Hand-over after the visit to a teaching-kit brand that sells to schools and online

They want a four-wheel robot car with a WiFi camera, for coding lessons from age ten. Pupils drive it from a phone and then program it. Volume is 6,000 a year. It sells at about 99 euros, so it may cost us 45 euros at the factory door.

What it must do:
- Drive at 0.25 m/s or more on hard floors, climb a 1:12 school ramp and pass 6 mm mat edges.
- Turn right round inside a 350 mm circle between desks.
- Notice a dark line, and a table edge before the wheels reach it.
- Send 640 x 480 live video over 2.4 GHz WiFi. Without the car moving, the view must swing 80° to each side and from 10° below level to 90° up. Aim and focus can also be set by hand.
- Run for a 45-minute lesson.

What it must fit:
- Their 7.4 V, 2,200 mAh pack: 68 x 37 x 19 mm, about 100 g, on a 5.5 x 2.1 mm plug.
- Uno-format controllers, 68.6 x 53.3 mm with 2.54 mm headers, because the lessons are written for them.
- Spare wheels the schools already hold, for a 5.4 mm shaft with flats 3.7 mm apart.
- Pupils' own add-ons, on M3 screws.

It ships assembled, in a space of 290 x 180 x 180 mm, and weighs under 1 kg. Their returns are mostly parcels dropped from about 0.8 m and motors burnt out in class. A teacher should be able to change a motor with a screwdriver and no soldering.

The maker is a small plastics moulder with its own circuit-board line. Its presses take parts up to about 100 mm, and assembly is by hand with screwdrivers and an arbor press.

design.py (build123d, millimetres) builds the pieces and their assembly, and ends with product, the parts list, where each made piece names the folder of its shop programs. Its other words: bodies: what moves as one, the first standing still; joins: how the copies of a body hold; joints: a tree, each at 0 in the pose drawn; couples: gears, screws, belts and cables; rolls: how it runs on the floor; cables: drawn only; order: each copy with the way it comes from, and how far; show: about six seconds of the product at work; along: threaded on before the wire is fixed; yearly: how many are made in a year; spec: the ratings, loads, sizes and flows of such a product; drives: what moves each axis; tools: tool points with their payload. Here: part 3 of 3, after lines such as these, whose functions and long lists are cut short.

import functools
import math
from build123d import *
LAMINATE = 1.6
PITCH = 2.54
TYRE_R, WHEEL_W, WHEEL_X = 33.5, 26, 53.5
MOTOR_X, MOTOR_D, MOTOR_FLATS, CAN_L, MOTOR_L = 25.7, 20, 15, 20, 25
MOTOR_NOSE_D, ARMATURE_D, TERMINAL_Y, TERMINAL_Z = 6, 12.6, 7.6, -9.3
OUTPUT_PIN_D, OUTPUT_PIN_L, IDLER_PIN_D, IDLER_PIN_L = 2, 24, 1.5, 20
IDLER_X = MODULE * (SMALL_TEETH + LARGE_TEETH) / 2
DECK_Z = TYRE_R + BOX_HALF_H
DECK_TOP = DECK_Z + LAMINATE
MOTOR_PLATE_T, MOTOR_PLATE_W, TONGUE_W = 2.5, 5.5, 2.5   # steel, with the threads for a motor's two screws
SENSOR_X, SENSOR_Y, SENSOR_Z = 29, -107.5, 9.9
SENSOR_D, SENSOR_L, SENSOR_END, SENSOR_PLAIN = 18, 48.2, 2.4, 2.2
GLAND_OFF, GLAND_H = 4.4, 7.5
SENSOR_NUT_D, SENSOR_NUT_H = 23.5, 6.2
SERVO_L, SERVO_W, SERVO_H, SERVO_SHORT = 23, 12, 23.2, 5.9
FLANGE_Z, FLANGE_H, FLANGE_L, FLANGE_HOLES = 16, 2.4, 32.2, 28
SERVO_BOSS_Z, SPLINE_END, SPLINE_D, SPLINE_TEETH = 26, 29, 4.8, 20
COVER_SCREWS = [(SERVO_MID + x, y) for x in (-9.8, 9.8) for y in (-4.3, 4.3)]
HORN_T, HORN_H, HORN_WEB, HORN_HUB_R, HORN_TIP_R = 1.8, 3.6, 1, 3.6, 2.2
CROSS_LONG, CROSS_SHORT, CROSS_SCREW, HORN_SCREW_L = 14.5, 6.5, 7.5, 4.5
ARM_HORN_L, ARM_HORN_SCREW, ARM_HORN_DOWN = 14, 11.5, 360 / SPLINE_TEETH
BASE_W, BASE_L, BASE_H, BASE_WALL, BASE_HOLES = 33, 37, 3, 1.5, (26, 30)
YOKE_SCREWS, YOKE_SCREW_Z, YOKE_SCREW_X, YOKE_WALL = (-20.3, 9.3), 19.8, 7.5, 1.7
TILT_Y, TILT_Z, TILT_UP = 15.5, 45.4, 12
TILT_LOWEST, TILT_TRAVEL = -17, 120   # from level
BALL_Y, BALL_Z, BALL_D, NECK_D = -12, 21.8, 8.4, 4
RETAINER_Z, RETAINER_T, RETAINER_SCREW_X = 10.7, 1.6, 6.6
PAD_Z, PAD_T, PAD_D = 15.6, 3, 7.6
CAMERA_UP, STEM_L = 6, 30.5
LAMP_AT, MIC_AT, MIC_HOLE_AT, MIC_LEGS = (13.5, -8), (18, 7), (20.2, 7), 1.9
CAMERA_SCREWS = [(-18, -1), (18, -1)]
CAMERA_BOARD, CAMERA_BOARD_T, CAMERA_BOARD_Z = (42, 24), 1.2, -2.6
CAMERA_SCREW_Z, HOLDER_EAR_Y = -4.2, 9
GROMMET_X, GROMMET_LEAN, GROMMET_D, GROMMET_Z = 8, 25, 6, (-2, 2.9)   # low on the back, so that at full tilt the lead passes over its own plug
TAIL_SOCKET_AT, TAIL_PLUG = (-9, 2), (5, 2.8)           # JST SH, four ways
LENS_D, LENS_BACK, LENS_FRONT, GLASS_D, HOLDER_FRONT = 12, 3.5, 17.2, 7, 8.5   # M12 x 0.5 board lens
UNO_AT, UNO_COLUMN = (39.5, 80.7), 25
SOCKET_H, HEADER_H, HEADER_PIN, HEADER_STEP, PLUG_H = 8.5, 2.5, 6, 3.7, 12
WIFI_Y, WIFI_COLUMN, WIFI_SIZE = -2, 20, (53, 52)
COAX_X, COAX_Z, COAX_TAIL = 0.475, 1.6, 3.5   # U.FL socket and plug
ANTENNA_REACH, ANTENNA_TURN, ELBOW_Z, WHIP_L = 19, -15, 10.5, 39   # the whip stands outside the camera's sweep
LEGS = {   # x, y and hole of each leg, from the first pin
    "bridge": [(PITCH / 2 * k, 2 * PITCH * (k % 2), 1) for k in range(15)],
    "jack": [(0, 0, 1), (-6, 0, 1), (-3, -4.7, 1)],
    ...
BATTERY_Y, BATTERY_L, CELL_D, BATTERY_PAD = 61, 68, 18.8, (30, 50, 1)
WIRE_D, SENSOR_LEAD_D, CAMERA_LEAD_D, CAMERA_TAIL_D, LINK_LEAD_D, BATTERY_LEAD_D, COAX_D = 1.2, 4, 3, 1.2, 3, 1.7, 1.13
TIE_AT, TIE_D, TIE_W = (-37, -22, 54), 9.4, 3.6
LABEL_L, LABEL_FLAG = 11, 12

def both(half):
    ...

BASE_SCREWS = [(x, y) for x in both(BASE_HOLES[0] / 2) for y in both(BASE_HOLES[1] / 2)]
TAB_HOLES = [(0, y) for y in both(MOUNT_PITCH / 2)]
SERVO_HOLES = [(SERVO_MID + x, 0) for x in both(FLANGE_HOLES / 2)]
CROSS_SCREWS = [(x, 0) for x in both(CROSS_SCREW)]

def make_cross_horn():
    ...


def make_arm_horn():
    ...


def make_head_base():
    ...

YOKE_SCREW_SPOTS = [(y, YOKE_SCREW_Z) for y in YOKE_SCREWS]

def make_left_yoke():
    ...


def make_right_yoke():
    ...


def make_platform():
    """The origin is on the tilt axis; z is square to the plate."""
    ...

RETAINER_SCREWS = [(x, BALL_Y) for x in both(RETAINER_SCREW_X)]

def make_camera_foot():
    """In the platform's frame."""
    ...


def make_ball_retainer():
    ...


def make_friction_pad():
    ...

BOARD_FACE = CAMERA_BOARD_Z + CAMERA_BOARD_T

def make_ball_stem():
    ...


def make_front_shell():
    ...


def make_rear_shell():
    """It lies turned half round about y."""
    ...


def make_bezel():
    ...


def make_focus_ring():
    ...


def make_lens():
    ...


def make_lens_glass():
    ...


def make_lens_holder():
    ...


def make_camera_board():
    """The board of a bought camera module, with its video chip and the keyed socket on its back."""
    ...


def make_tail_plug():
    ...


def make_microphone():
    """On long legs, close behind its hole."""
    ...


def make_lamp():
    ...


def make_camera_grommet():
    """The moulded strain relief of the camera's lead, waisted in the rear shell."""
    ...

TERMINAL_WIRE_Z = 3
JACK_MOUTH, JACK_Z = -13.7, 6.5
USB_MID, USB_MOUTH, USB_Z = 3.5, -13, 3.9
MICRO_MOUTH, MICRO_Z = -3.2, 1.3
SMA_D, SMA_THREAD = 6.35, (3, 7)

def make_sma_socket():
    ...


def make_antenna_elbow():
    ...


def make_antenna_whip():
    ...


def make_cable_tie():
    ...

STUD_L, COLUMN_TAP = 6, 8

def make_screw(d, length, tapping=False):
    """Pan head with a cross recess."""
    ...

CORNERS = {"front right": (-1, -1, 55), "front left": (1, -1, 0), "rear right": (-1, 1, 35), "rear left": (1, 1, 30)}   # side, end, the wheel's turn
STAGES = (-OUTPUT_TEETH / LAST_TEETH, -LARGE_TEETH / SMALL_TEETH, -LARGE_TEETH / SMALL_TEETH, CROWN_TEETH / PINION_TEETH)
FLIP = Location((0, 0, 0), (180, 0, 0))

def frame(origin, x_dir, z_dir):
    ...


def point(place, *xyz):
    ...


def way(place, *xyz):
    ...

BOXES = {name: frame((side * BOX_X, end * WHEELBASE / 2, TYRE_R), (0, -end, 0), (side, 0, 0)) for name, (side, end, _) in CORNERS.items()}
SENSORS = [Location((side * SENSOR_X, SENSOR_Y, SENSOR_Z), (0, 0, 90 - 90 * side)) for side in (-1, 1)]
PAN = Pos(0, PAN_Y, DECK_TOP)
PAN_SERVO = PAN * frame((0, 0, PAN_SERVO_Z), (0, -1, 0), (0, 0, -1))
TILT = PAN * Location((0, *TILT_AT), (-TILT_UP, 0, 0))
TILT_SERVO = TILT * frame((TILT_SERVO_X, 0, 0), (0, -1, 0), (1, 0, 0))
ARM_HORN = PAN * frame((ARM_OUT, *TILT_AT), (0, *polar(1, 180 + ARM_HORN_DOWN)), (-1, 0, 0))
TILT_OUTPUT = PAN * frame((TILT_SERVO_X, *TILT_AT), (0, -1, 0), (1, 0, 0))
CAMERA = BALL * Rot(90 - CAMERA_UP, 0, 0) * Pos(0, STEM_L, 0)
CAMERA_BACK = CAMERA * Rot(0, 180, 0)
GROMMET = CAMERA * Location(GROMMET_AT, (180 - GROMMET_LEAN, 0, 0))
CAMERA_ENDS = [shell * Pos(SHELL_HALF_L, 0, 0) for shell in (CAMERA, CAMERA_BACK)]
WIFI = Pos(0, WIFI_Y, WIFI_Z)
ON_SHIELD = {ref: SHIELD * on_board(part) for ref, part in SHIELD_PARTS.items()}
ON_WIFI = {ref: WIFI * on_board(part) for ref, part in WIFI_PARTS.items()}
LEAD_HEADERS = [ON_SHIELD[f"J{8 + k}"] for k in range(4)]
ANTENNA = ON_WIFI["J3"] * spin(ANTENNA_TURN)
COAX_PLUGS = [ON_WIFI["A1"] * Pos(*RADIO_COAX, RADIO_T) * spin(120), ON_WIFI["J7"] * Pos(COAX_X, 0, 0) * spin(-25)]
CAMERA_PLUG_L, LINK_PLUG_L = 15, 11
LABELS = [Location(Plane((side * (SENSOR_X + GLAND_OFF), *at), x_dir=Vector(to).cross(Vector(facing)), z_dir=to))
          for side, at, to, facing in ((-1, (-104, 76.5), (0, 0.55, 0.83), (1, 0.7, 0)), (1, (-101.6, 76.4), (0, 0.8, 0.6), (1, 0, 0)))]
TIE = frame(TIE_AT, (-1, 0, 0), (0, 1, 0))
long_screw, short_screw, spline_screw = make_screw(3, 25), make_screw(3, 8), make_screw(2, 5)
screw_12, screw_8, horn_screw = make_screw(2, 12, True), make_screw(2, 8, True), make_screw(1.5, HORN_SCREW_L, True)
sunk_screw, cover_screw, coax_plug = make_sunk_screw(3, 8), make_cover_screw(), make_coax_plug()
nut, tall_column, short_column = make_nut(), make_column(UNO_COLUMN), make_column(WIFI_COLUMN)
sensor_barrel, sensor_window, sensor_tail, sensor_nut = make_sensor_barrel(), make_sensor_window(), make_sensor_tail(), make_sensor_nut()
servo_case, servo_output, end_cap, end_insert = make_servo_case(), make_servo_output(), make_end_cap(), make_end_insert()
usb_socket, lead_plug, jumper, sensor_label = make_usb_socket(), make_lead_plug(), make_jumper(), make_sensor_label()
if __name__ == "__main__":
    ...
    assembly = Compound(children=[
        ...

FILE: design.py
        ON_WIFI["J3"] * make_sma_socket(),  # Antenna socket-1
        ANTENNA * make_antenna_elbow(),  # Antenna elbow-1
        ANTENNA * Pos(ANTENNA_REACH, 0, ELBOW_Z + 3) * make_antenna_whip(),  # Antenna whip-1
        *[place * sensor_barrel for place in SENSORS],  # Sensor barrel
        *[place * sensor_window for place in SENSORS],  # Sensor window
        *[place * sensor_tail for place in SENSORS],  # Sensor tail
        *[place * sensor_nut for x in both(SENSOR_X) for place in (Pos(x, SENSOR_Y, DECK_TOP), Pos(x, SENSOR_Y, DECK_Z) * FLIP)],  # Sensor nut
        *[place * sensor_label for place in LABELS],  # Sensor label
        TIE * make_cable_tie(),  # Cable tie-1
        PAN * make_head_base(),  # Head base-1
        *[PAN * Pos(*at, BASE_H) * sunk_screw for at in BASE_SCREWS],  # Base screw
        *[PAN * Pos(*at, -LAMINATE) * FLIP * nut for at in BASE_SCREWS],  # Base nut
        PAN * Pos(0, 0, BASE_H) * make_cross_horn(),  # Cross horn-1
        ARM_HORN * make_arm_horn(),  # Arm horn-1
        *[PAN * Pos(*at, BASE_H + HORN_T) * horn_screw for at in CROSS_SCREWS],  # Horn screw
        ARM_HORN * Pos(ARM_HORN_SCREW, 0, 0) * FLIP * make_screw(1.5, 6, True),  # Arm screw-1
        *[place * FLIP * spline_screw for place in (PAN * Pos(0, 0, BASE_H), ARM_HORN)],  # Spline screw
        *[place * servo_case for place in (PAN_SERVO, TILT_SERVO)],  # Servo case
        *[place * Pos(*at, 0.8) * FLIP * cover_screw for place in (PAN_SERVO, TILT_SERVO) for at in COVER_SCREWS],  # Servo cover screw
        *[place * servo_output for place in (PAN_SERVO, TILT_OUTPUT)],  # Servo output
        PAN * make_left_yoke(),  # Left yoke-1
        PAN * make_right_yoke(),  # Right yoke-1
        *[PAN * frame((-YOKE_SCREW_X, *at), (0, 1, 0), (-1, 0, 0)) * screw_12 for at in YOKE_SCREW_SPOTS],  # Yoke screw
        TILT * make_platform(),  # Platform-1
        *[TILT_SERVO * Pos(*at, FLANGE_Z + FLANGE_H) * screw_8 for at in SERVO_HOLES],  # Servo screw
        TILT * make_camera_foot(),  # Camera foot-1
        TILT * Pos(0, BALL_Y, RETAINER_Z) * make_ball_retainer(),  # Ball retainer-1
        TILT * Pos(0, BALL_Y, PAD_Z) * make_friction_pad(),  # Friction pad-1
        *[TILT * Pos(*at, RETAINER_Z) * FLIP * screw_8 for at in RETAINER_SCREWS],  # Retainer screw
        CAMERA * make_ball_stem(),  # Ball stem-1
        CAMERA * make_front_shell(),  # Front shell-1
        CAMERA_BACK * make_rear_shell(),  # Rear shell-1
        *[CAMERA * Pos(*at, CAMERA_SCREW_Z) * FLIP * screw_8 for at in CAMERA_SCREWS],  # Shell screw
        *[place * end_cap for place in CAMERA_ENDS],  # End cap
        *[place * end_insert for place in CAMERA_ENDS],  # End insert
        CAMERA * make_bezel(),  # Bezel-1
        CAMERA * make_camera_board(),  # Camera board-1
        CAMERA * Pos(*MIC_AT, BOARD_FACE) * make_microphone(),  # Microphone-1
        CAMERA * Pos(*LAMP_AT, BOARD_FACE) * make_lamp(),  # Camera lamp-1
        CAMERA * make_lens_holder(),  # Lens holder-1
        CAMERA * make_tail_plug(),  # Tail plug-1
        CAMERA * make_lens(),  # Lens-1
        CAMERA * make_lens_glass(),  # Lens glass-1
        CAMERA * make_focus_ring(),  # Focus ring-1
        GROMMET * make_camera_grommet(),  # Camera grommet-1
    ])


# ---------------------------------------------------------------- cables
def stop(at, direction=None, body="frame"):
    return [body, Vector(at), Vector(direction).normalized() if direction else None]


def leaving(place, at, direction, body="frame"):
    return stop(point(place, *at), way(place, *direction), body)


def route(*stops):
    """Where no direction is given, the cable follows the circle through its neighbours."""
    stops = [list(s) if isinstance(s, list) else stop(s) for s in stops]
    for before, here, after in zip(stops, stops[1:], stops[2:]):
        behind, ahead = here[1] - before[1], after[1] - here[1]
        here[2] = here[2] or (behind.normalized() * ahead.length + ahead.normalized() * behind.length).normalized()
    return stops

def cable(d, finish, *stops):
    return {"d": d, "finish": finish, "through": [[body, [round(v, 2) for v in at], [round(v, 3) for v in to]] for body, at, to in route(*stops)]}


def ribbon(colours, plug, first_side, *stops):
    """Three wires side by side, which fan out into the plug."""
    stops, sides = route(*stops, leaving(plug, (PITCH, 0, HEADER_H + PLUG_H - 2), (0, 0, -1))), [Vector(way(plug, 1, 0, 0))]
    for (_, _, to), (_, _, last) in zip(stops[-2::-1], stops[::-1]):   # carried back from the plug without twist
        sides.insert(0, sides[0] - (to + last) * sides[0].dot(to) / (1 + to.dot(last)))
    sides[0] = Vector(first_side) * math.copysign(1, Vector(first_side).dot(sides[0]))
    gaps = [WIRE_D + 0.1] * (len(stops) - 2) + [WIRE_D + 0.4, PITCH]
    return [cable(WIRE_D, f"{colour} plastic", *[[body, at + side * gap * k, to] for (body, at, to), side, gap in zip(stops, sides, gaps)]) for k, colour in zip((-1, 0, 1), colours)]


def in_tie(x, y):
    return leaving(TIE, (x, y, TIE_W / 2), (0, 0, 1))


def sensor_lead(k, *stops):
    return cable(SENSOR_LEAD_D, SHEATH, leaving(SENSORS[k], (GLAND_OFF, 0, SENSOR_L + GLAND_H), (0, 0, 1)), *[leaving(LABELS[k], (0, 0, z), (0, 0, 1)) for z in (0, LABEL_L)], *stops)


def motor_lead(k, end):
    """From a tag of a rear (1) or front (-1) motor, up through the deck and round the boards' edge to terminal k."""
    side, even = (-1, -1, 1, 1)[k], k % 2
    box = BOXES[f"{'rear' if end > 0 else 'front'} {'right' if side < 0 else 'left'}"]
    tag = point(box, MOTOR_X + CAN_L + 2.5, TERMINAL_Y * side * (2 * even - 1), TERMINAL_Z)
    pin, beside = LEGS["terminal"][k][0], end * (WIRE_D / 2 + 0.05)
    hole, high, y = (side * 3 + 2.6 * even - 1.3, WIFI_Y + 2 * end), (WIRE_D + 0.2) * k, point(ON_SHIELD["J7"], pin, 0, 0)[1]
    low = tag[2] < TYRE_R
    return cable(WIRE_D, MOTOR_WIRES[even], stop(tag, (-side, 0, 0)), stop((side * 14, WIFI_Y + end * (4 if low else 7), 27 if low else 38), (-side, -0.2 * end, 0.3 * low)),
                 stop((*hole, DECK_Z), (0, 0, 1)), stop((-9 + beside, 12 + beside, 55 + high), (-0.6, 0.8, 0.15)), stop((-19.3 + beside, 24 + beside, 57 + high), (-0.7, 0.7, 0.15)),
                 stop((-32 + beside, y - 8, 65 + k), (-0.3, 0.6, 0.7)), stop((-34.6 + beside, y, 82), (0, 0, 1)),
                 *[leaving(ON_SHIELD["J7"], (pin, depth, TERMINAL_WIRE_Z - beside), (0, 1, 0)) for depth in (-4.3, 1)])


SHEATH, MOTOR_WIRES = "#17171a plastic", ("#2f5fb0 plastic", "#17171a plastic")
SERVO_WIRES, SENSOR_WIRES = ("#f08a1c", "#d0202a", "#6a2418"), ("#17171a", "#9a5a48", "#3f86d6")
RIGHT_END, LEFT_END = stop((-34, 56, 116), (0.35, 0.55, 0.75)), stop((-36, 76, 111), (0.7, -0.25, 0.65))
SERVO_LEAD = (-SERVO_SHORT + 1.5, 0, 2.4)
CABLES = [
    sensor_lead(0, (-34, -75, 93), (-35, -55, 87), (-35, -46.5, 74), (-35, -40.5, 60), in_tie(-2.1, -1.4),
                (-35, -2, 56), (-36, 12, 63), (-38, 25, 77), (-39.5, 36, 92), (-38, 46, 106), RIGHT_END),
    sensor_lead(1, (28, -72, 86), (15, -53, 94), (-10, -49, 96), (-29, -41, 90), (-39, -39, 76), (-40, -37, 61), in_tie(2.1, -1.4),
                (-40.5, 15, 51), (-42, 36, 52), (-45, 57, 58), (-47, 73, 70), (-46.5, 80, 86), (-42, 79, 102), LEFT_END),
    *ribbon(SENSOR_WIRES, LEAD_HEADERS[3], (1, 0, 0), RIGHT_END, stop((-28, 60, 119), (0.85, 0.35, -0.3))),
    *ribbon(SENSOR_WIRES, LEAD_HEADERS[2], (0, 1, 0), LEFT_END, stop((-28.5, 70, 111), (0.6, -0.6, -0.5))),
    # behind the head each servo's lead has a loop of slack for the pan
    *ribbon(SERVO_WIRES, LEAD_HEADERS[1], (1, 0, 0), leaving(PAN_SERVO, SERVO_LEAD, (-1, 0, 0), "pan"), (11, -86, 75), (19, -73, 72), (8, -63, 73), (-8, -60, 74),
            stop((-22, -53, 70), (-0.6, 0.6, -0.45)), (-30, -38, 62), in_tie(0, 1.5),
            (-39.5, 2, 57), (-42, 27, 62), (-41, 47, 73), (-43, 61, 86), (-41.5, 69, 98), stop((-33, 69.8, 106.5), (1, 0, 0))),
    *ribbon(SERVO_WIRES, LEAD_HEADERS[0], way(TILT, 0, 0, 1), leaving(TILT_SERVO, SERVO_LEAD, (-1, 0, 0), "tilt"), (-4, -75, 84), (5, -66, 80), (-1, -56.5, 80), (-15, -59, 81),
            stop((-28, -55, 74), (-0.4, 0.7, -0.5)),
            (-30.5, -39, 65), in_tie(0, 2.9), (-40, 2, 60), (-43, 27, 66), (-45, 47, 73), (-43, 65, 83), (-42, 73, 97), stop((-33, 73.5, 107), (1, 0, 0))),
    # inside the camera the lead's cores run on as a tail, long enough to be plugged in before the shells close
    cable(CAMERA_TAIL_D, SHEATH, leaving(GROMMET, (0, 0, GROMMET_Z[0]), (0, 0, -1), "camera"), *[leaving(CAMERA, at, to, "camera") for at, to in (
        ((10, -1.5, -3.6), (0.5, 1, 0)), ((6, 5, -4.2), (-1, 0, 0)),
        ((TAIL_SOCKET_AT[0] + 2, TAIL_SOCKET_AT[1], CAMERA_BOARD_Z - 1.6), (-1, 0, 0)))]),
    cable(CAMERA_LEAD_D, SHEATH, *[leaving(GROMMET, (0, 0, z), (0, 0, 1), "camera") for z in GROMMET_Z],
          leaving(CAMERA, (GROMMET_X, -25, -26), (0, -1, -0.4), "camera"), stop((10, -56, 68), (0, 0.35, -1)), (6, -42, 53),
          stop((-13, -32, 48.2), (-1, 0, 0)), stop((-24.5, -44, 48.2), (0, -1, 0)), stop((-15, -56, 49.5), (1, -0.3, 0.3)), stop((-3.5, -60, 61), (0.35, -0.1, 1)),
          leaving(ON_WIFI["J1"], (USB_MID, USB_MOUTH - CAMERA_PLUG_L - 6, USB_Z), (0, 1, 0))),
    cable(LINK_LEAD_D, SHEATH, leaving(ON_SHIELD["J6"], (USB_MID - 13, USB_MOUTH - LINK_PLUG_L / 2, USB_Z), (-1, 0, 0)), (46, 28, 78), (41, 19, 57), (24, 14, 49.2), (0, 12, 48.4),
          stop((-18, 1, 48.4), (-1, -0.1, 0)), stop((-29.5, 11.5, 48.4), (0, 1, 0)), stop((-31, 22.5, 58.8), (0, 0, 1)), stop((-32.5, 11.5, 69.2), (0, -1, 0)),
          leaving(ON_WIFI["J2"], (-11, MICRO_MOUTH - 6, MICRO_Z), (1, 0, 0))),
    *[cable(BATTERY_LEAD_D, finish, stop((9, BATTERY_Y + BATTERY_L / 2, DECK_TOP + 10 + up), (0, 1, 0)), (22, 107 - up, 58 + up), (41, 103 - up, 74 + up),
            leaving(ON_SHIELD["J5"], (JACK_MOUTH - 5.5, -11, JACK_Z - up), (0, 1, 0))) for finish, up in (("#d0202a plastic", 0.9), (SHEATH, -0.9))],
    *[motor_lead(k, end) for k in range(4) for end in (1, -1)],
    # a 50 ohm pigtail from the radio to the antenna's socket
    cable(COAX_D, SHEATH, leaving(COAX_PLUGS[0], (COAX_TAIL, 0, COAX_Z), (1, 0, 0)), leaving(WIFI, (20, 11.5, 5), (1, -0.1, 0)), leaving(WIFI, (24.5, 5.5, 4), (0, -1, -0.1)),
          leaving(COAX_PLUGS[1], (COAX_TAIL, 0, COAX_Z), (-1, 0, 0))),
]


# ---------------------------------------------------------------- the product
def copies(name, *numbers):
    return [f"{name}-{n}" for n in numbers]


def made(name, material, finish, **more):
    return {name: {"folder": name.lower().replace(" ", "_"), "material": material, "finish": finish, **more}}


def thread(male, d, pitch, z0, z1, at=(0, 0)):
    return {"male": male, "d": d, "pitch": pitch, "from": [*at, z0], "to": [*at, z1]}


def bought(name, what, finish, material, grams, *threads):
    return {name: {"bought": what, "finish": finish, "material": material, "grams": grams, **({"threads": list(threads)} if threads else {})}}


def put(names, direction=(0, 0, 1), travel=30):
    return {"put": [names] if isinstance(names, str) else names, "from": list(direction), "travel": travel}


def hinge(name, on, place, at=(0, 0, 0), axis=(0, 0, 1), **more):
    return {"name": name, "type": "hinge", "on": on, "moves": name, "at": point(place, *at), "axis": way(place, *axis), **more}


YELLOW, BLACK, WHITE, MATT = "#f7cd14 plastic", "#1b1c1f plastic", "#eeeeea plastic", "#2b2c31 plastic"
MOTOR, SERVO = "DC motor size 130 with knurled shaft and two leads, 6 V 0.8 A at stall", "9 g micro servo SG90, 4.8 to 6 V 0.8 A"
WEBCAM = "USB camera module 640 x 480 (UVC), complete, 5 V 0.15 A"   # sold with its microphone, lamp and M12 lens holder
SENSOR, LENS = "infrared reflective switch E18-D80NK, 5 V 10 mA", "M12 x 0.5 board lens 3.6 mm"
BRIDGE, SWITCH, WHIP = "dual H-bridge L298N, Multiwatt 15, 46 V 4 A", "latching push switch 8.5 mm, 30 V 0.1 A", "2.4 GHz antenna 2 dB with SMA elbow"

pieces = {
    # the colour of a laminate is its solder mask, and that of the lens glass its coating
    **made("Deck", "FR4", "#1d1e21 plastic"), **made("Motor tab", "FR4", "#1d1e21 plastic"),
    **made("Rim", "ABS", YELLOW), **made("Tyre", "rubber NR", "black rubber"),
    **made("Gearbox base", "ABS", YELLOW), **made("Gearbox lid", "ABS", YELLOW), **made("Motor strap", "TPU", "clear"),
    **made("Motor pinion", "PA6", WHITE), **made("Crown gear", "acetal (POM)", WHITE), **made("Second gear", "PA6", WHITE),
    **made("Third gear", "acetal (POM)", WHITE), **made("Output gear", "PA6", WHITE), **made("Shaft stub", "PA6", WHITE),
    **made("Battery pad", "foam", "black foam"),
    **made("Controller", "FR4", "#1d5a86 plastic"), **made("Shield", "FR4", "#27478c plastic"), **made("WiFi board", "FR4", "#27478c plastic"),
    **made("Head base", "PA6", BLACK),
    **made("Left yoke", "PA6", BLACK), **made("Right yoke", "PA6", BLACK), **made("Platform", "PA6", BLACK),
    **made("Camera foot", "ABS", MATT), **made("Ball retainer", "ABS", BLACK), **made("Friction pad", "rubber NBR", "black rubber"),
    **made("Ball stem", "PA6-GF30", BLACK), **made("Front shell", "ABS", MATT), **made("Rear shell", "ABS", MATT), **made("End cap", "ABS", MATT),
    **made("End insert", "ABS", "chrome"), **made("Bezel", "ABS", "chrome"), **made("Focus ring", "ABS", "chrome"),
    **bought("Motor can", MOTOR, "zinc steel", "steel", 11), **bought("Motor cap", MOTOR, WHITE, "PA6", 1.5), **bought("Motor rotor", MOTOR, "steel", "steel", 4.5),
    **bought("Servo case", SERVO, "#1a2466 plastic", "PC", 8.6),
    **bought("Servo output", SERVO, WHITE, "acetal (POM)", 0.4, thread(False, 2, 0.4, SPLINE_END, SPLINE_END - 5)),
    **bought("Servo cover screw", SERVO, "steel", "steel", 0.02),
    **bought("Cross horn", "cross horn for the SG90's 20-tooth spline", WHITE, "PA6", 0.4), **bought("Arm horn", "single-arm horn for the SG90's 20-tooth spline", WHITE, "PA6", 0.25),
    **bought("Sensor barrel", SENSOR, "#f7a11c plastic", "ABS", 11, thread(True, SENSOR_D, 1, SENSOR_END + SENSOR_PLAIN, SENSOR_L - SENSOR_END)),
    **bought("Sensor window", SENSOR, "#33203d plastic", "PC", 0.6), **bought("Sensor tail", SENSOR, "#231b26 plastic", "PC", 1.4),
    **bought("Sensor nut", "plastic lock nut M18 x 1", BLACK, "PA6", 1, thread(False, SENSOR_D, 1, 0, SENSOR_NUT_H)),
    # the labels come on the sensors' leads, already wrapped
    "Sensor label": {"bought": "flag label on the sensor's lead", "finish": "#d9d9de plastic", "material": "PET", "grams": 0.1, "flexible": True},
    "Cable tie": {"bought": "cable tie 3.6 x 100, trimmed", "finish": WHITE, "material": "PA6", "grams": 0.2, "flexible": True},
    # the pack's thermistor is on its protection board, so two wires leave it
    **bought("Battery", "lithium pack 2S 18650, 7.4 V 2200 mAh, with 8 A protection board and thermistor", "#1c62d6 plastic", "PVC", 98),
    **{k: v for name, h in (("Tall column", UNO_COLUMN), ("Short column", WIFI_COLUMN)) for k, v in
       bought(name, f"nylon hexagon standoff M3 x {h} + 6", WHITE, "PA6", h * 0.03, thread(False, 3, 0.5, 0, COLUMN_TAP), thread(True, 3, 0.5, h, h + STUD_L)).items()},
    # The fourth tall column is the same standoff. Beside the ten-way socket there is no room for its nut, so its stud only pegs the board
    **bought("Peg column", f"nylon hexagon standoff M3 x {UNO_COLUMN} with a plain peg", WHITE, "PA6", UNO_COLUMN * 0.03, thread(False, 3, 0.5, 0, COLUMN_TAP)),
    **{k: v for name, n in (("Six", 6), ("Eight", 8), ("Ten", 10)) for kind, g in (("socket", 0.08), ("header", 0.06)) for k, v in
       bought(f"{name}-way {kind}", f"pin {kind} 1 x {n}, 2.54 mm, 3 A", BLACK, "PBT-GF30", n * g).items()},
    **bought("Lead header", "pin header 1 x 3, 2.54 mm, 3 A", BLACK, "PBT-GF30", 0.2), **bought("Lead plug", "crimp plug 1 x 3, 2.54 mm, 3 A", BLACK, "PA6", 0.4),
    **bought("Jumper header", "pin header 2 x 2, 2.54 mm, 3 A", BLACK, "PBT-GF30", 0.2), **bought("Jumper", "jumper 2.54 mm, 3 A", YELLOW, "PBT-GF30", 0.1),
    **bought("Motor driver", BRIDGE, "#26272b plastic", "epoxy", 1.5), **bought("Motor driver tab", BRIDGE, "tin", "copper", 4.5),
    **bought("Terminal block", "screw terminal 4 x 3.5 mm, 8 A", "#4cb36a plastic", "PA6", 2.6),
    **bought("Power jack", "barrel socket 5.5 x 2.1 for boards, 5 A", BLACK, "PBT-GF30", 1.6), **bought("Power plug", "barrel plug 5.5 x 2.1, right-angled, 5 A", BLACK, "PVC", 4),
    **bought("Power switch", SWITCH, WHITE, "PA6", 0.8), **bought("Power button", SWITCH, "#3d8be0 plastic", "acetal (POM)", 0.1),
    **bought("USB socket", "USB-A socket for boards, 1.5 A", "nickel", "brass", 2),
    **bought("Link plug", "USB-A plug, right-angled, of the link lead", BLACK, "PVC", 5), **bought("Camera plug", "USB-A plug of the camera's lead", BLACK, "PVC", 6),
    **bought("Micro socket", "micro-USB socket for boards, 1.8 A", "nickel", "brass", 0.3), **bought("Micro plug", "micro-USB plug, right-angled, of the link lead", BLACK, "PVC", 2),
    **bought("Radio module", "WiFi module ESP32-S2-WROVER-I with USB host and U.FL socket, 3.3 V 1 W", "tin", "steel", 3),
    **bought("Coax socket", "U.FL socket for boards, 50 ohm", "gold", "brass", 0.02), **bought("Coax plug", "U.FL plug of the 50 ohm pigtail", "gold", "brass", 0.05),
    **bought("Antenna socket", "SMA socket for boards", "gold", "brass", 1.6, thread(True, SMA_D, 0.706, *SMA_THREAD)),
    **bought("Antenna elbow", WHIP, "gold", "brass", 6, thread(False, SMA_D, 0.706, *SMA_THREAD)), **bought("Antenna whip", WHIP, BLACK, "TPE", 2.5),
    **bought("Camera board", WEBCAM, "green plastic", "FR4", 2.6), **bought("Microphone", WEBCAM, "aluminium", "aluminium", 0.2),
    **bought("Camera lamp", WEBCAM, "#5a1020 plastic", "epoxy", 0.2),
    **bought("Lens holder", WEBCAM, BLACK, "PC", 0.8, thread(False, LENS_D, 0.5, BOARD_FACE + 2.8, HOLDER_FRONT)),
    **bought("Tail plug", "keyed plug JST SH, four ways, of the camera's lead, 1 A", WHITE, "PA6", 0.05),
    **bought("Lens", LENS, BLACK, "PC", 2, thread(True, LENS_D, 0.5, LENS_BACK, 12)), **bought("Lens glass", LENS, "#0c1018 plastic", "glass", 0.2),
    **bought("Camera grommet", "moulded strain relief of the camera's lead", "black rubber", "TPE", 0.2),
    **bought("Output pin", f"steel pin {OUTPUT_PIN_D} x {OUTPUT_PIN_L}, knurled near both ends", "steel", "steel", 0.59), "Idler pin": {"bought": f"ISO2338 {IDLER_PIN_D}x{IDLER_PIN_L}"},
    "Case screw": {"bought": "TAPPING 2x12"}, "Yoke screw": {"bought": "TAPPING 2x12"}, "Servo screw": {"bought": "TAPPING 2x8"}, "Shell screw": {"bought": "TAPPING 2x8"},
    "Retainer screw": {"bought": "TAPPING 2x8"}, "Horn screw": {"bought": f"TAPPING 1.5x{HORN_SCREW_L}"}, "Arm screw": {"bought": "TAPPING 1.5x6"},
    "Spline screw": {"bought": "ISO7045 M2x5"},
    # the motor and base screws have a locking patch on their threads
    "Motor screw": {"bought": "ISO7045 M3x25"}, "Column screw": {"bought": "ISO7045 M3x8"},
    **bought("Base screw", "countersunk screw with cross recess, M3 x 8 to ISO 7046", "zinc steel", "steel", 0.45, thread(True, 3, 0.5, -1.3, -7.75)),
    **bought("Motor plate", f"steel plate {MOTOR_PLATE_T} mm, cut to shape, with two M3 threads", "zinc steel", "steel", 2.3,
             *[thread(False, 3, 0.5, 0, MOTOR_PLATE_T, at) for at in TAB_HOLES]),
    "Base nut": {"bought": "ISO4032 M3"}, "Column nut": {"bought": "ISO4032 M3"},
}

COVER_SCREW_COPIES = [copies("Servo cover screw", *range(first, first + 4)) for first in (1, 5)]
CAMERA_MODULE = ["Camera board-1", "Microphone-1", "Camera lamp-1", "Lens holder-1"]
bodies = {
    "frame": ["Deck-1"],
    "pan": ["Servo case-1", *COVER_SCREW_COPIES[0], "Left yoke-1", "Right yoke-1", *copies("Yoke screw", 1, 2), "Arm horn-1", "Arm screw-1", "Spline screw-2", "Servo output-2"],
    "tilt": ["Platform-1", "Servo case-2", *COVER_SCREW_COPIES[1], *copies("Servo screw", 1, 2), "Camera foot-1", "Ball retainer-1", "Friction pad-1",
             *copies("Retainer screw", 1, 2)],
    "camera": ["Ball stem-1", "Front shell-1", "Rear shell-1", "Bezel-1", *CAMERA_MODULE, "Tail plug-1", "Camera grommet-1",
               *[c for name in ("Shell screw", "End cap", "End insert") for c in copies(name, 1, 2)]],
    "focus": ["Lens-1", "Lens glass-1", "Focus ring-1"],
}
joints = [
    hinge("pan", "frame", PAN, range=[-90, 90]),
    # The bracket's whole travel is free at every pan: it ends just short of the pan servo below, and of the camera's own plug above.
    hinge("tilt", "pan", TILT, axis=(-1, 0, 0), range=[TILT_LOWEST - TILT_UP, TILT_LOWEST + TILT_TRAVEL - TILT_UP]),
    {**hinge("camera", "tilt", CAMERA, (0, -STEM_L, 0), (0, 1, 0)), "type": "ball",
     "range": {"tilt": [-20, 20], "lean": [-20, 20], "turn": [-45, 45]}, "holds_by": ["Friction pad-1", "Ball stem-1"]},
    # damping grease in the lens's thread keeps the focus
    {**hinge("focus", "camera", CAMERA), "type": "screw", "pitch": 0.5, "range": [-540, 3700], "comes_out": True},
]
drives = [{"joint": joint, "by": [f"Servo case-{n}", f"Servo output-{n}"], "rated": 0.036, "peak": 0.147, "speed": 545} for n, joint in ((1, "pan"), (2, "tilt"))]
couples, gearmotors = [], []
joins = [
    ["Battery pad-1", "Deck-1", "glue"], ["Battery-1", "Battery pad-1", "glue"],   # foam tape, which peels off
    *[[part, "Shield-1", "solder"] for part in ("Motor driver tab-1", "Terminal block-1", "Power jack-1", "Power switch-1", "USB socket-1", *copies("Lead header", 1, 2, 3, 4))],
    *[[part, "WiFi board-1", "solder"] for part in ("USB socket-2", "Micro socket-1", "Radio module-1", "Coax socket-1", "Antenna socket-1", "Jumper header-1")],
    *[[part, "Camera board-1", "solder"] for part in ("Microphone-1", "Camera lamp-1")],
    # plugs, jumpers and the stacking headers hold by their spring contacts, and pull off by hand
    *[[f"Lead plug-{n}", f"Lead header-{n}", "press"] for n in (1, 2, 3, 4)],
    ["Power plug-1", "Power jack-1", "press"], ["Link plug-1", "USB socket-1", "press"], ["Camera plug-1", "USB socket-2", "press"], ["Micro plug-1", "Micro socket-1", "press"],
    *[[f"Jumper-{n}", "Jumper header-1", "press"] for n in (1, 2)],
    ["Coax plug-1", "Radio module-1", "press"], ["Coax plug-2", "Coax socket-1", "press"], ["Tail plug-1", "Camera board-1", "press"],
    ["Camera foot-1", "Platform-1", "snap"], ["Bezel-1", "Front shell-1", "glue"], ["Focus ring-1", "Lens-1", "glue"], ["Camera grommet-1", "Rear shell-1", "snap"],
    *[[f"End insert-{n}", f"End cap-{n}", "glue"] for n in (1, 2)],
    *[[f"End cap-{n}", shell, "snap"] for n in (1, 2) for shell in ("Front shell-1", "Rear shell-1")],
]
STACK = [("Six", 1), ("Eight", 1), ("Eight", 2), ("Ten", 1)]
STACK_SOCKETS, STACK_HEADERS = ([f"{ways}-way {kind}-{n}" for ways, n in STACK] for kind in ("socket", "header"))
for socket, header in zip(STACK_SOCKETS, STACK_HEADERS):
    joins += [[socket, "Controller-1", "solder"], [header, "Shield-1", "solder"], [header, socket, "press"]]

for n, (corner, box) in enumerate(BOXES.items(), 1):
    wheel, out, into, back = f"{corner} wheel", way(box, 0, 0, 1), way(box, 0, 0, -1), way(box, 1, 0, 0)
    train = [(wheel, f"Output gear-{n}"), (f"{corner} third gear", f"Third gear-{n}"), (f"{corner} second gear", f"Second gear-{n}"),
             (f"{corner} crown gear", f"Crown gear-{n}"), (f"{corner} rotor", f"Motor pinion-{n}")]
    bodies.update({body: [gear] for body, gear in train})
    bodies[wheel] += [f"{name}-{n}" for name in ("Rim", "Tyre", "Output pin", "Shaft stub")]
    bodies[f"{corner} rotor"].append(f"Motor rotor-{n}")
    joints += [hinge(body, "frame", box, (IDLER_X * (k % 2), 0, 0)) for k, (body, _) in enumerate(train[:4])]
    joints.append(hinge(f"{corner} rotor", "frame", box, (MOTOR_X, 0, 0), (1, 0, 0)))
    couples += [{"follows": b[0], "drive": a[0], "ratio": ratio, "between": [b[1], a[1]]} for a, b, ratio in zip(train, train[1:], STAGES)]
    drives.append({"joint": wheel, "by": [f"Motor can-{n}", f"Motor rotor-{n}"], "rated": 0.03, "peak": 0.08, "speed": 528})
    # the tyre is stretched over the rim's flanges, and the strap over the case's lugs
    joins += [[f"{a}-{n}", f"{b}-{n}", how] for a, b, how in (
        ("Motor pinion", "Motor rotor", "press"), ("Output gear", "Output pin", "press"), ("Shaft stub", "Output pin", "press"), ("Rim", "Output gear", "press"),
        ("Idler pin", "Gearbox base", "press"), ("Tyre", "Rim", "snap"), ("Motor strap", "Gearbox lid", "snap"), ("Motor strap", "Gearbox base", "snap"))]
    gearmotors += [
        {"group": f"{corner} motor", "steps": [{"put": [f"{name}-{n}" for name in ("Motor can", "Motor cap", "Motor rotor")]}, put(f"Motor pinion-{n}", way(box, -1, 0, 0), 8)]},
        {"group": f"{corner} shaft", "steps": [{"put": [f"Shaft stub-{n}"]}, put(f"Output pin-{n}", out, 10)]},
        # the stub's end stands out of the case, on the anvil, while the output gear is pressed on
        {"group": f"{corner} gearmotor", "steps": [
            {"put": [f"Gearbox base-{n}"]}, put(f"Idler pin-{n}", out, 15), put(f"@{corner} shaft", out, 40),
            *[put(f"{name}-{n}", out, 40) for name in ("Second gear", "Crown gear")],
            put(f"@{corner} motor", out), *[put(f"{name}-{n}", out) for name in ("Third gear", "Output gear", "Gearbox lid")],
            put(copies("Case screw", 2 * n - 1, 2 * n), out, 20), put(f"Motor strap-{n}", back)]},
        {"group": wheel, "steps": [{"put": [f"Rim-{n}"]}, put(f"Tyre-{n}", out)]},
    ]

ABOVE, BELOW, LEFT, RIGHT = (0, 0, 1), (0, 0, -1), (1, 0, 0), (-1, 0, 0)
LENS_WAY, LENS_BACK_WAY, OVER_PLATE, UNDER_PLATE = way(CAMERA, 0, 0, 1), way(CAMERA, 0, 0, -1), way(TILT, 0, 0, 1), way(TILT, 0, 0, -1)
order = [
    *gearmotors,
    {"group": "controller", "steps": [{"put": ["Controller-1"]}, *[put(socket) for socket in STACK_SOCKETS]]},
    {"group": "shield", "steps": [
        {"put": ["Shield-1"]}, *[put(header, BELOW) for header in STACK_HEADERS], put(copies("Lead header", 1, 2, 3, 4)),
        put(["Motor driver tab-1", "Motor driver-1"]), put(["Power switch-1", "Power button-1"]), put(["Terminal block-1", "Power jack-1", "USB socket-1"])]},
    {"group": "WiFi module", "steps": [{"put": ["WiFi board-1"]}, put(["Radio module-1", "Coax socket-1", "Micro socket-1", "USB socket-2", "Antenna socket-1", "Jumper header-1"]),
                                       put("Jumper-1", ABOVE, 10), put("Jumper-2", ABOVE, 10), put(copies("Coax plug", 1, 2), ABOVE, 10)]},
    {"group": "base", "steps": [{"put": ["Head base-1"]}, put("Cross horn-1"), put(copies("Horn screw", 1, 2), ABOVE, 15)]},
    {"group": "head", "steps": [
        {"put": ["Right yoke-1"]}, put("Platform-1", RIGHT, 60), put(["Servo case-2", "Servo output-2", *COVER_SCREW_COPIES[1]], LEFT, 40), put(copies("Servo screw", 1, 2), LEFT),
        put(["Servo case-1", "Servo output-1", *COVER_SCREW_COPIES[0]], LEFT), put("Left yoke-1", LEFT), put(copies("Yoke screw", 1, 2), RIGHT),
        put("Arm horn-1", LEFT, 10), put(["Spline screw-2", "Arm screw-1"], LEFT, 10)]},
    {"group": "rear shell", "steps": [{"put": ["Rear shell-1"]}, put("Camera grommet-1", way(GROMMET, 0, 0, 1), 15)]},
    {"group": "foot", "steps": [
        {"put": ["Camera foot-1"]}, {"put": ["Ball stem-1"], "path": [way(TILT, 0, 0, -6), way(TILT, 0, -1.4, -3), way(TILT, 0, 0, -30)]},
        put("Friction pad-1", UNDER_PLATE), put("Ball retainer-1", UNDER_PLATE), put(copies("Retainer screw", 1, 2), UNDER_PLATE)]},
    # the front shell lies on its face; its pegs locate the module and the rear shell, and its collar the stem
    {"group": "camera", "steps": [
        {"put": ["Front shell-1"]}, put(CAMERA_MODULE, LENS_BACK_WAY), put("Tail plug-1", LEFT, 6), put("@foot", LENS_BACK_WAY), put("@rear shell", LENS_BACK_WAY),
        put(copies("Shell screw", 1, 2), LENS_BACK_WAY), put("End cap-1", LEFT, 10), put("End cap-2", RIGHT, 10), put("End insert-1", LEFT, 10), put("End insert-2", RIGHT, 10),
        put("Bezel-1", LENS_WAY, 15), put(["Lens-1", "Lens glass-1"], LENS_WAY, 20), put("Focus ring-1", LENS_WAY, 10)]},
    {"put": ["Deck-1"]},
    put(copies("Tall column", 1, 2, 3) + ["Peg column-1"] + copies("Short column", 1, 2, 3, 4)), put(copies("Column screw", *range(1, 9)), BELOW, 15),
    put(copies("Motor tab", *range(1, 9)), ABOVE, 60),
    *[step for n, (corner, box) in enumerate(BOXES.items(), 1) for step in (
        put(f"@{corner} gearmotor", BELOW, 40), put(f"Motor plate-{n}", BELOW, 40),   # both screws are started before either is tightened
        put(copies("Motor screw", 2 * n - 1, 2 * n), way(box, 0, 0, 1), 45))],
    put("Battery pad-1"), put("@controller"), put(copies("Column nut", 1, 2, 3), ABOVE, 15), put("@shield"),
    {"put": ["Battery-1"], "path": [[0, 0, 1], [0, 90, 0]]},   # from the rear, under the boards
    put("@WiFi module", ABOVE, 50), put(copies("Column nut", 4, 5, 6, 7), ABOVE, 15), put(["Antenna elbow-1", "Antenna whip-1"]),
    put("Camera plug-1", (0, -1, 0), 12), put("Micro plug-1", RIGHT, 12), put(["Link plug-1", "Power plug-1"], LEFT, 12),
    *[put([f"Sensor {part}-{n}" for part in ("barrel", "window", "tail")], ABOVE, 45) for n in (1, 2)],
    put(copies("Sensor nut", 1, 3), ABOVE, 25), put(copies("Sensor nut", 2, 4), BELOW, 40),
    put("@base"), put(copies("Base screw", 1, 2, 3, 4), ABOVE, 15), put(copies("Base nut", 1, 2, 3, 4), BELOW, 10),
    put("@head"), put("Spline screw-1", BELOW, 15), put("@camera", OVER_PLATE),
    put(copies("Lead plug", 1, 2, 3, 4), ABOVE, 12), {"put": copies("Sensor label", 1, 2), "in_place": "wound"}, {"put": ["Cable tie-1"], "in_place": "tied"},
    *[put(f"@{corner} wheel", way(box, 0, 0, 1), 35) for corner, box in BOXES.items()],
]

product = {
    "name": "Four-wheel WiFi camera robot car",
    "yearly": 6000,
    "pieces": pieces,
    "bodies": bodies,
    "joins": joins,
    "joints": joints,
    "couples": couples,
    "drives": drives,
    # it also turns, by running its two sides at different speeds
    "rolls": {"along": [0, -1, 0], "wheels": [[f"{corner} wheel", f"Tyre-{n}"] for n, corner in enumerate(CORNERS, 1)]},
    "tools": [{"on": "Lens glass-1", "at": point(CAMERA, 0, 0, LENS_FRONT), "payload_kg": 0.01}],   # an ultrasonic board, at most
    # Rails: the pack gives 7.4 V (8.4 V full) and 8 A by its lead and barrel plug; a 5 A fuse and a transistor on the shield cut it.
    #   The power switch works the transistor's gate, and is the car's stop.
    #   Motor rail 7.4 V, 3.2 A at stall: L298N, which drops 1.8 V; a diode feeds the controller's VIN from it, and lets nothing back from the controller's own jack.
    #   The buffer's inputs are pulled low, so the motors are off while the controller is in reset; they take no current while the shield is dead.
    #   5 V, 3 A from the shield's step-down converter: servos, sensors and the USB socket. Controller 5 V, 0.1 A from its own regulator.
    #   WiFi board 5 V, 0.5 A and serial commands by the link lead; 3.3 V there for the radio; the camera takes 5 V, 0.15 A from its USB socket.
    # Right motors: bridge A, terminals 1 and 2. Left motors: bridge B, terminals 3 and 4. Each motor has its own two leads of 0.3 mm2, 0.8 A at stall:
    #   blue to the odd terminal and black to the even one, so a side's two motors are in parallel there.
    # Tilt servo: D10, plug 1. Pan servo: D9, plug 2; 0.8 A each on three-wire ribbons. Left sensor: A2, plug 3. Right sensor: A3, plug 4; sheathed leads.
    # Each of the five USB sockets has a TVS array on its two data lines.
    # There are no brakes, encoders or fans.
    "cables": CABLES,
    "order": order,
    "show": [
        {"move": {"roll": 160, "tilt": -10}, "seconds": 1.5},
        {"move": {"pan": -70}, "seconds": 0.8},
        {"move": {"pan": 70, "tilt": 10}, "seconds": 1.4},
        {"move": {"pan": 0, "tilt": 55}, "seconds": 1},
        {"move": {"roll": 0, "tilt": 0}, "seconds": 1.5},
    ],
    "spec": {"size": [160, 255, 160], "grams": 850, "volts": 7.4},
}
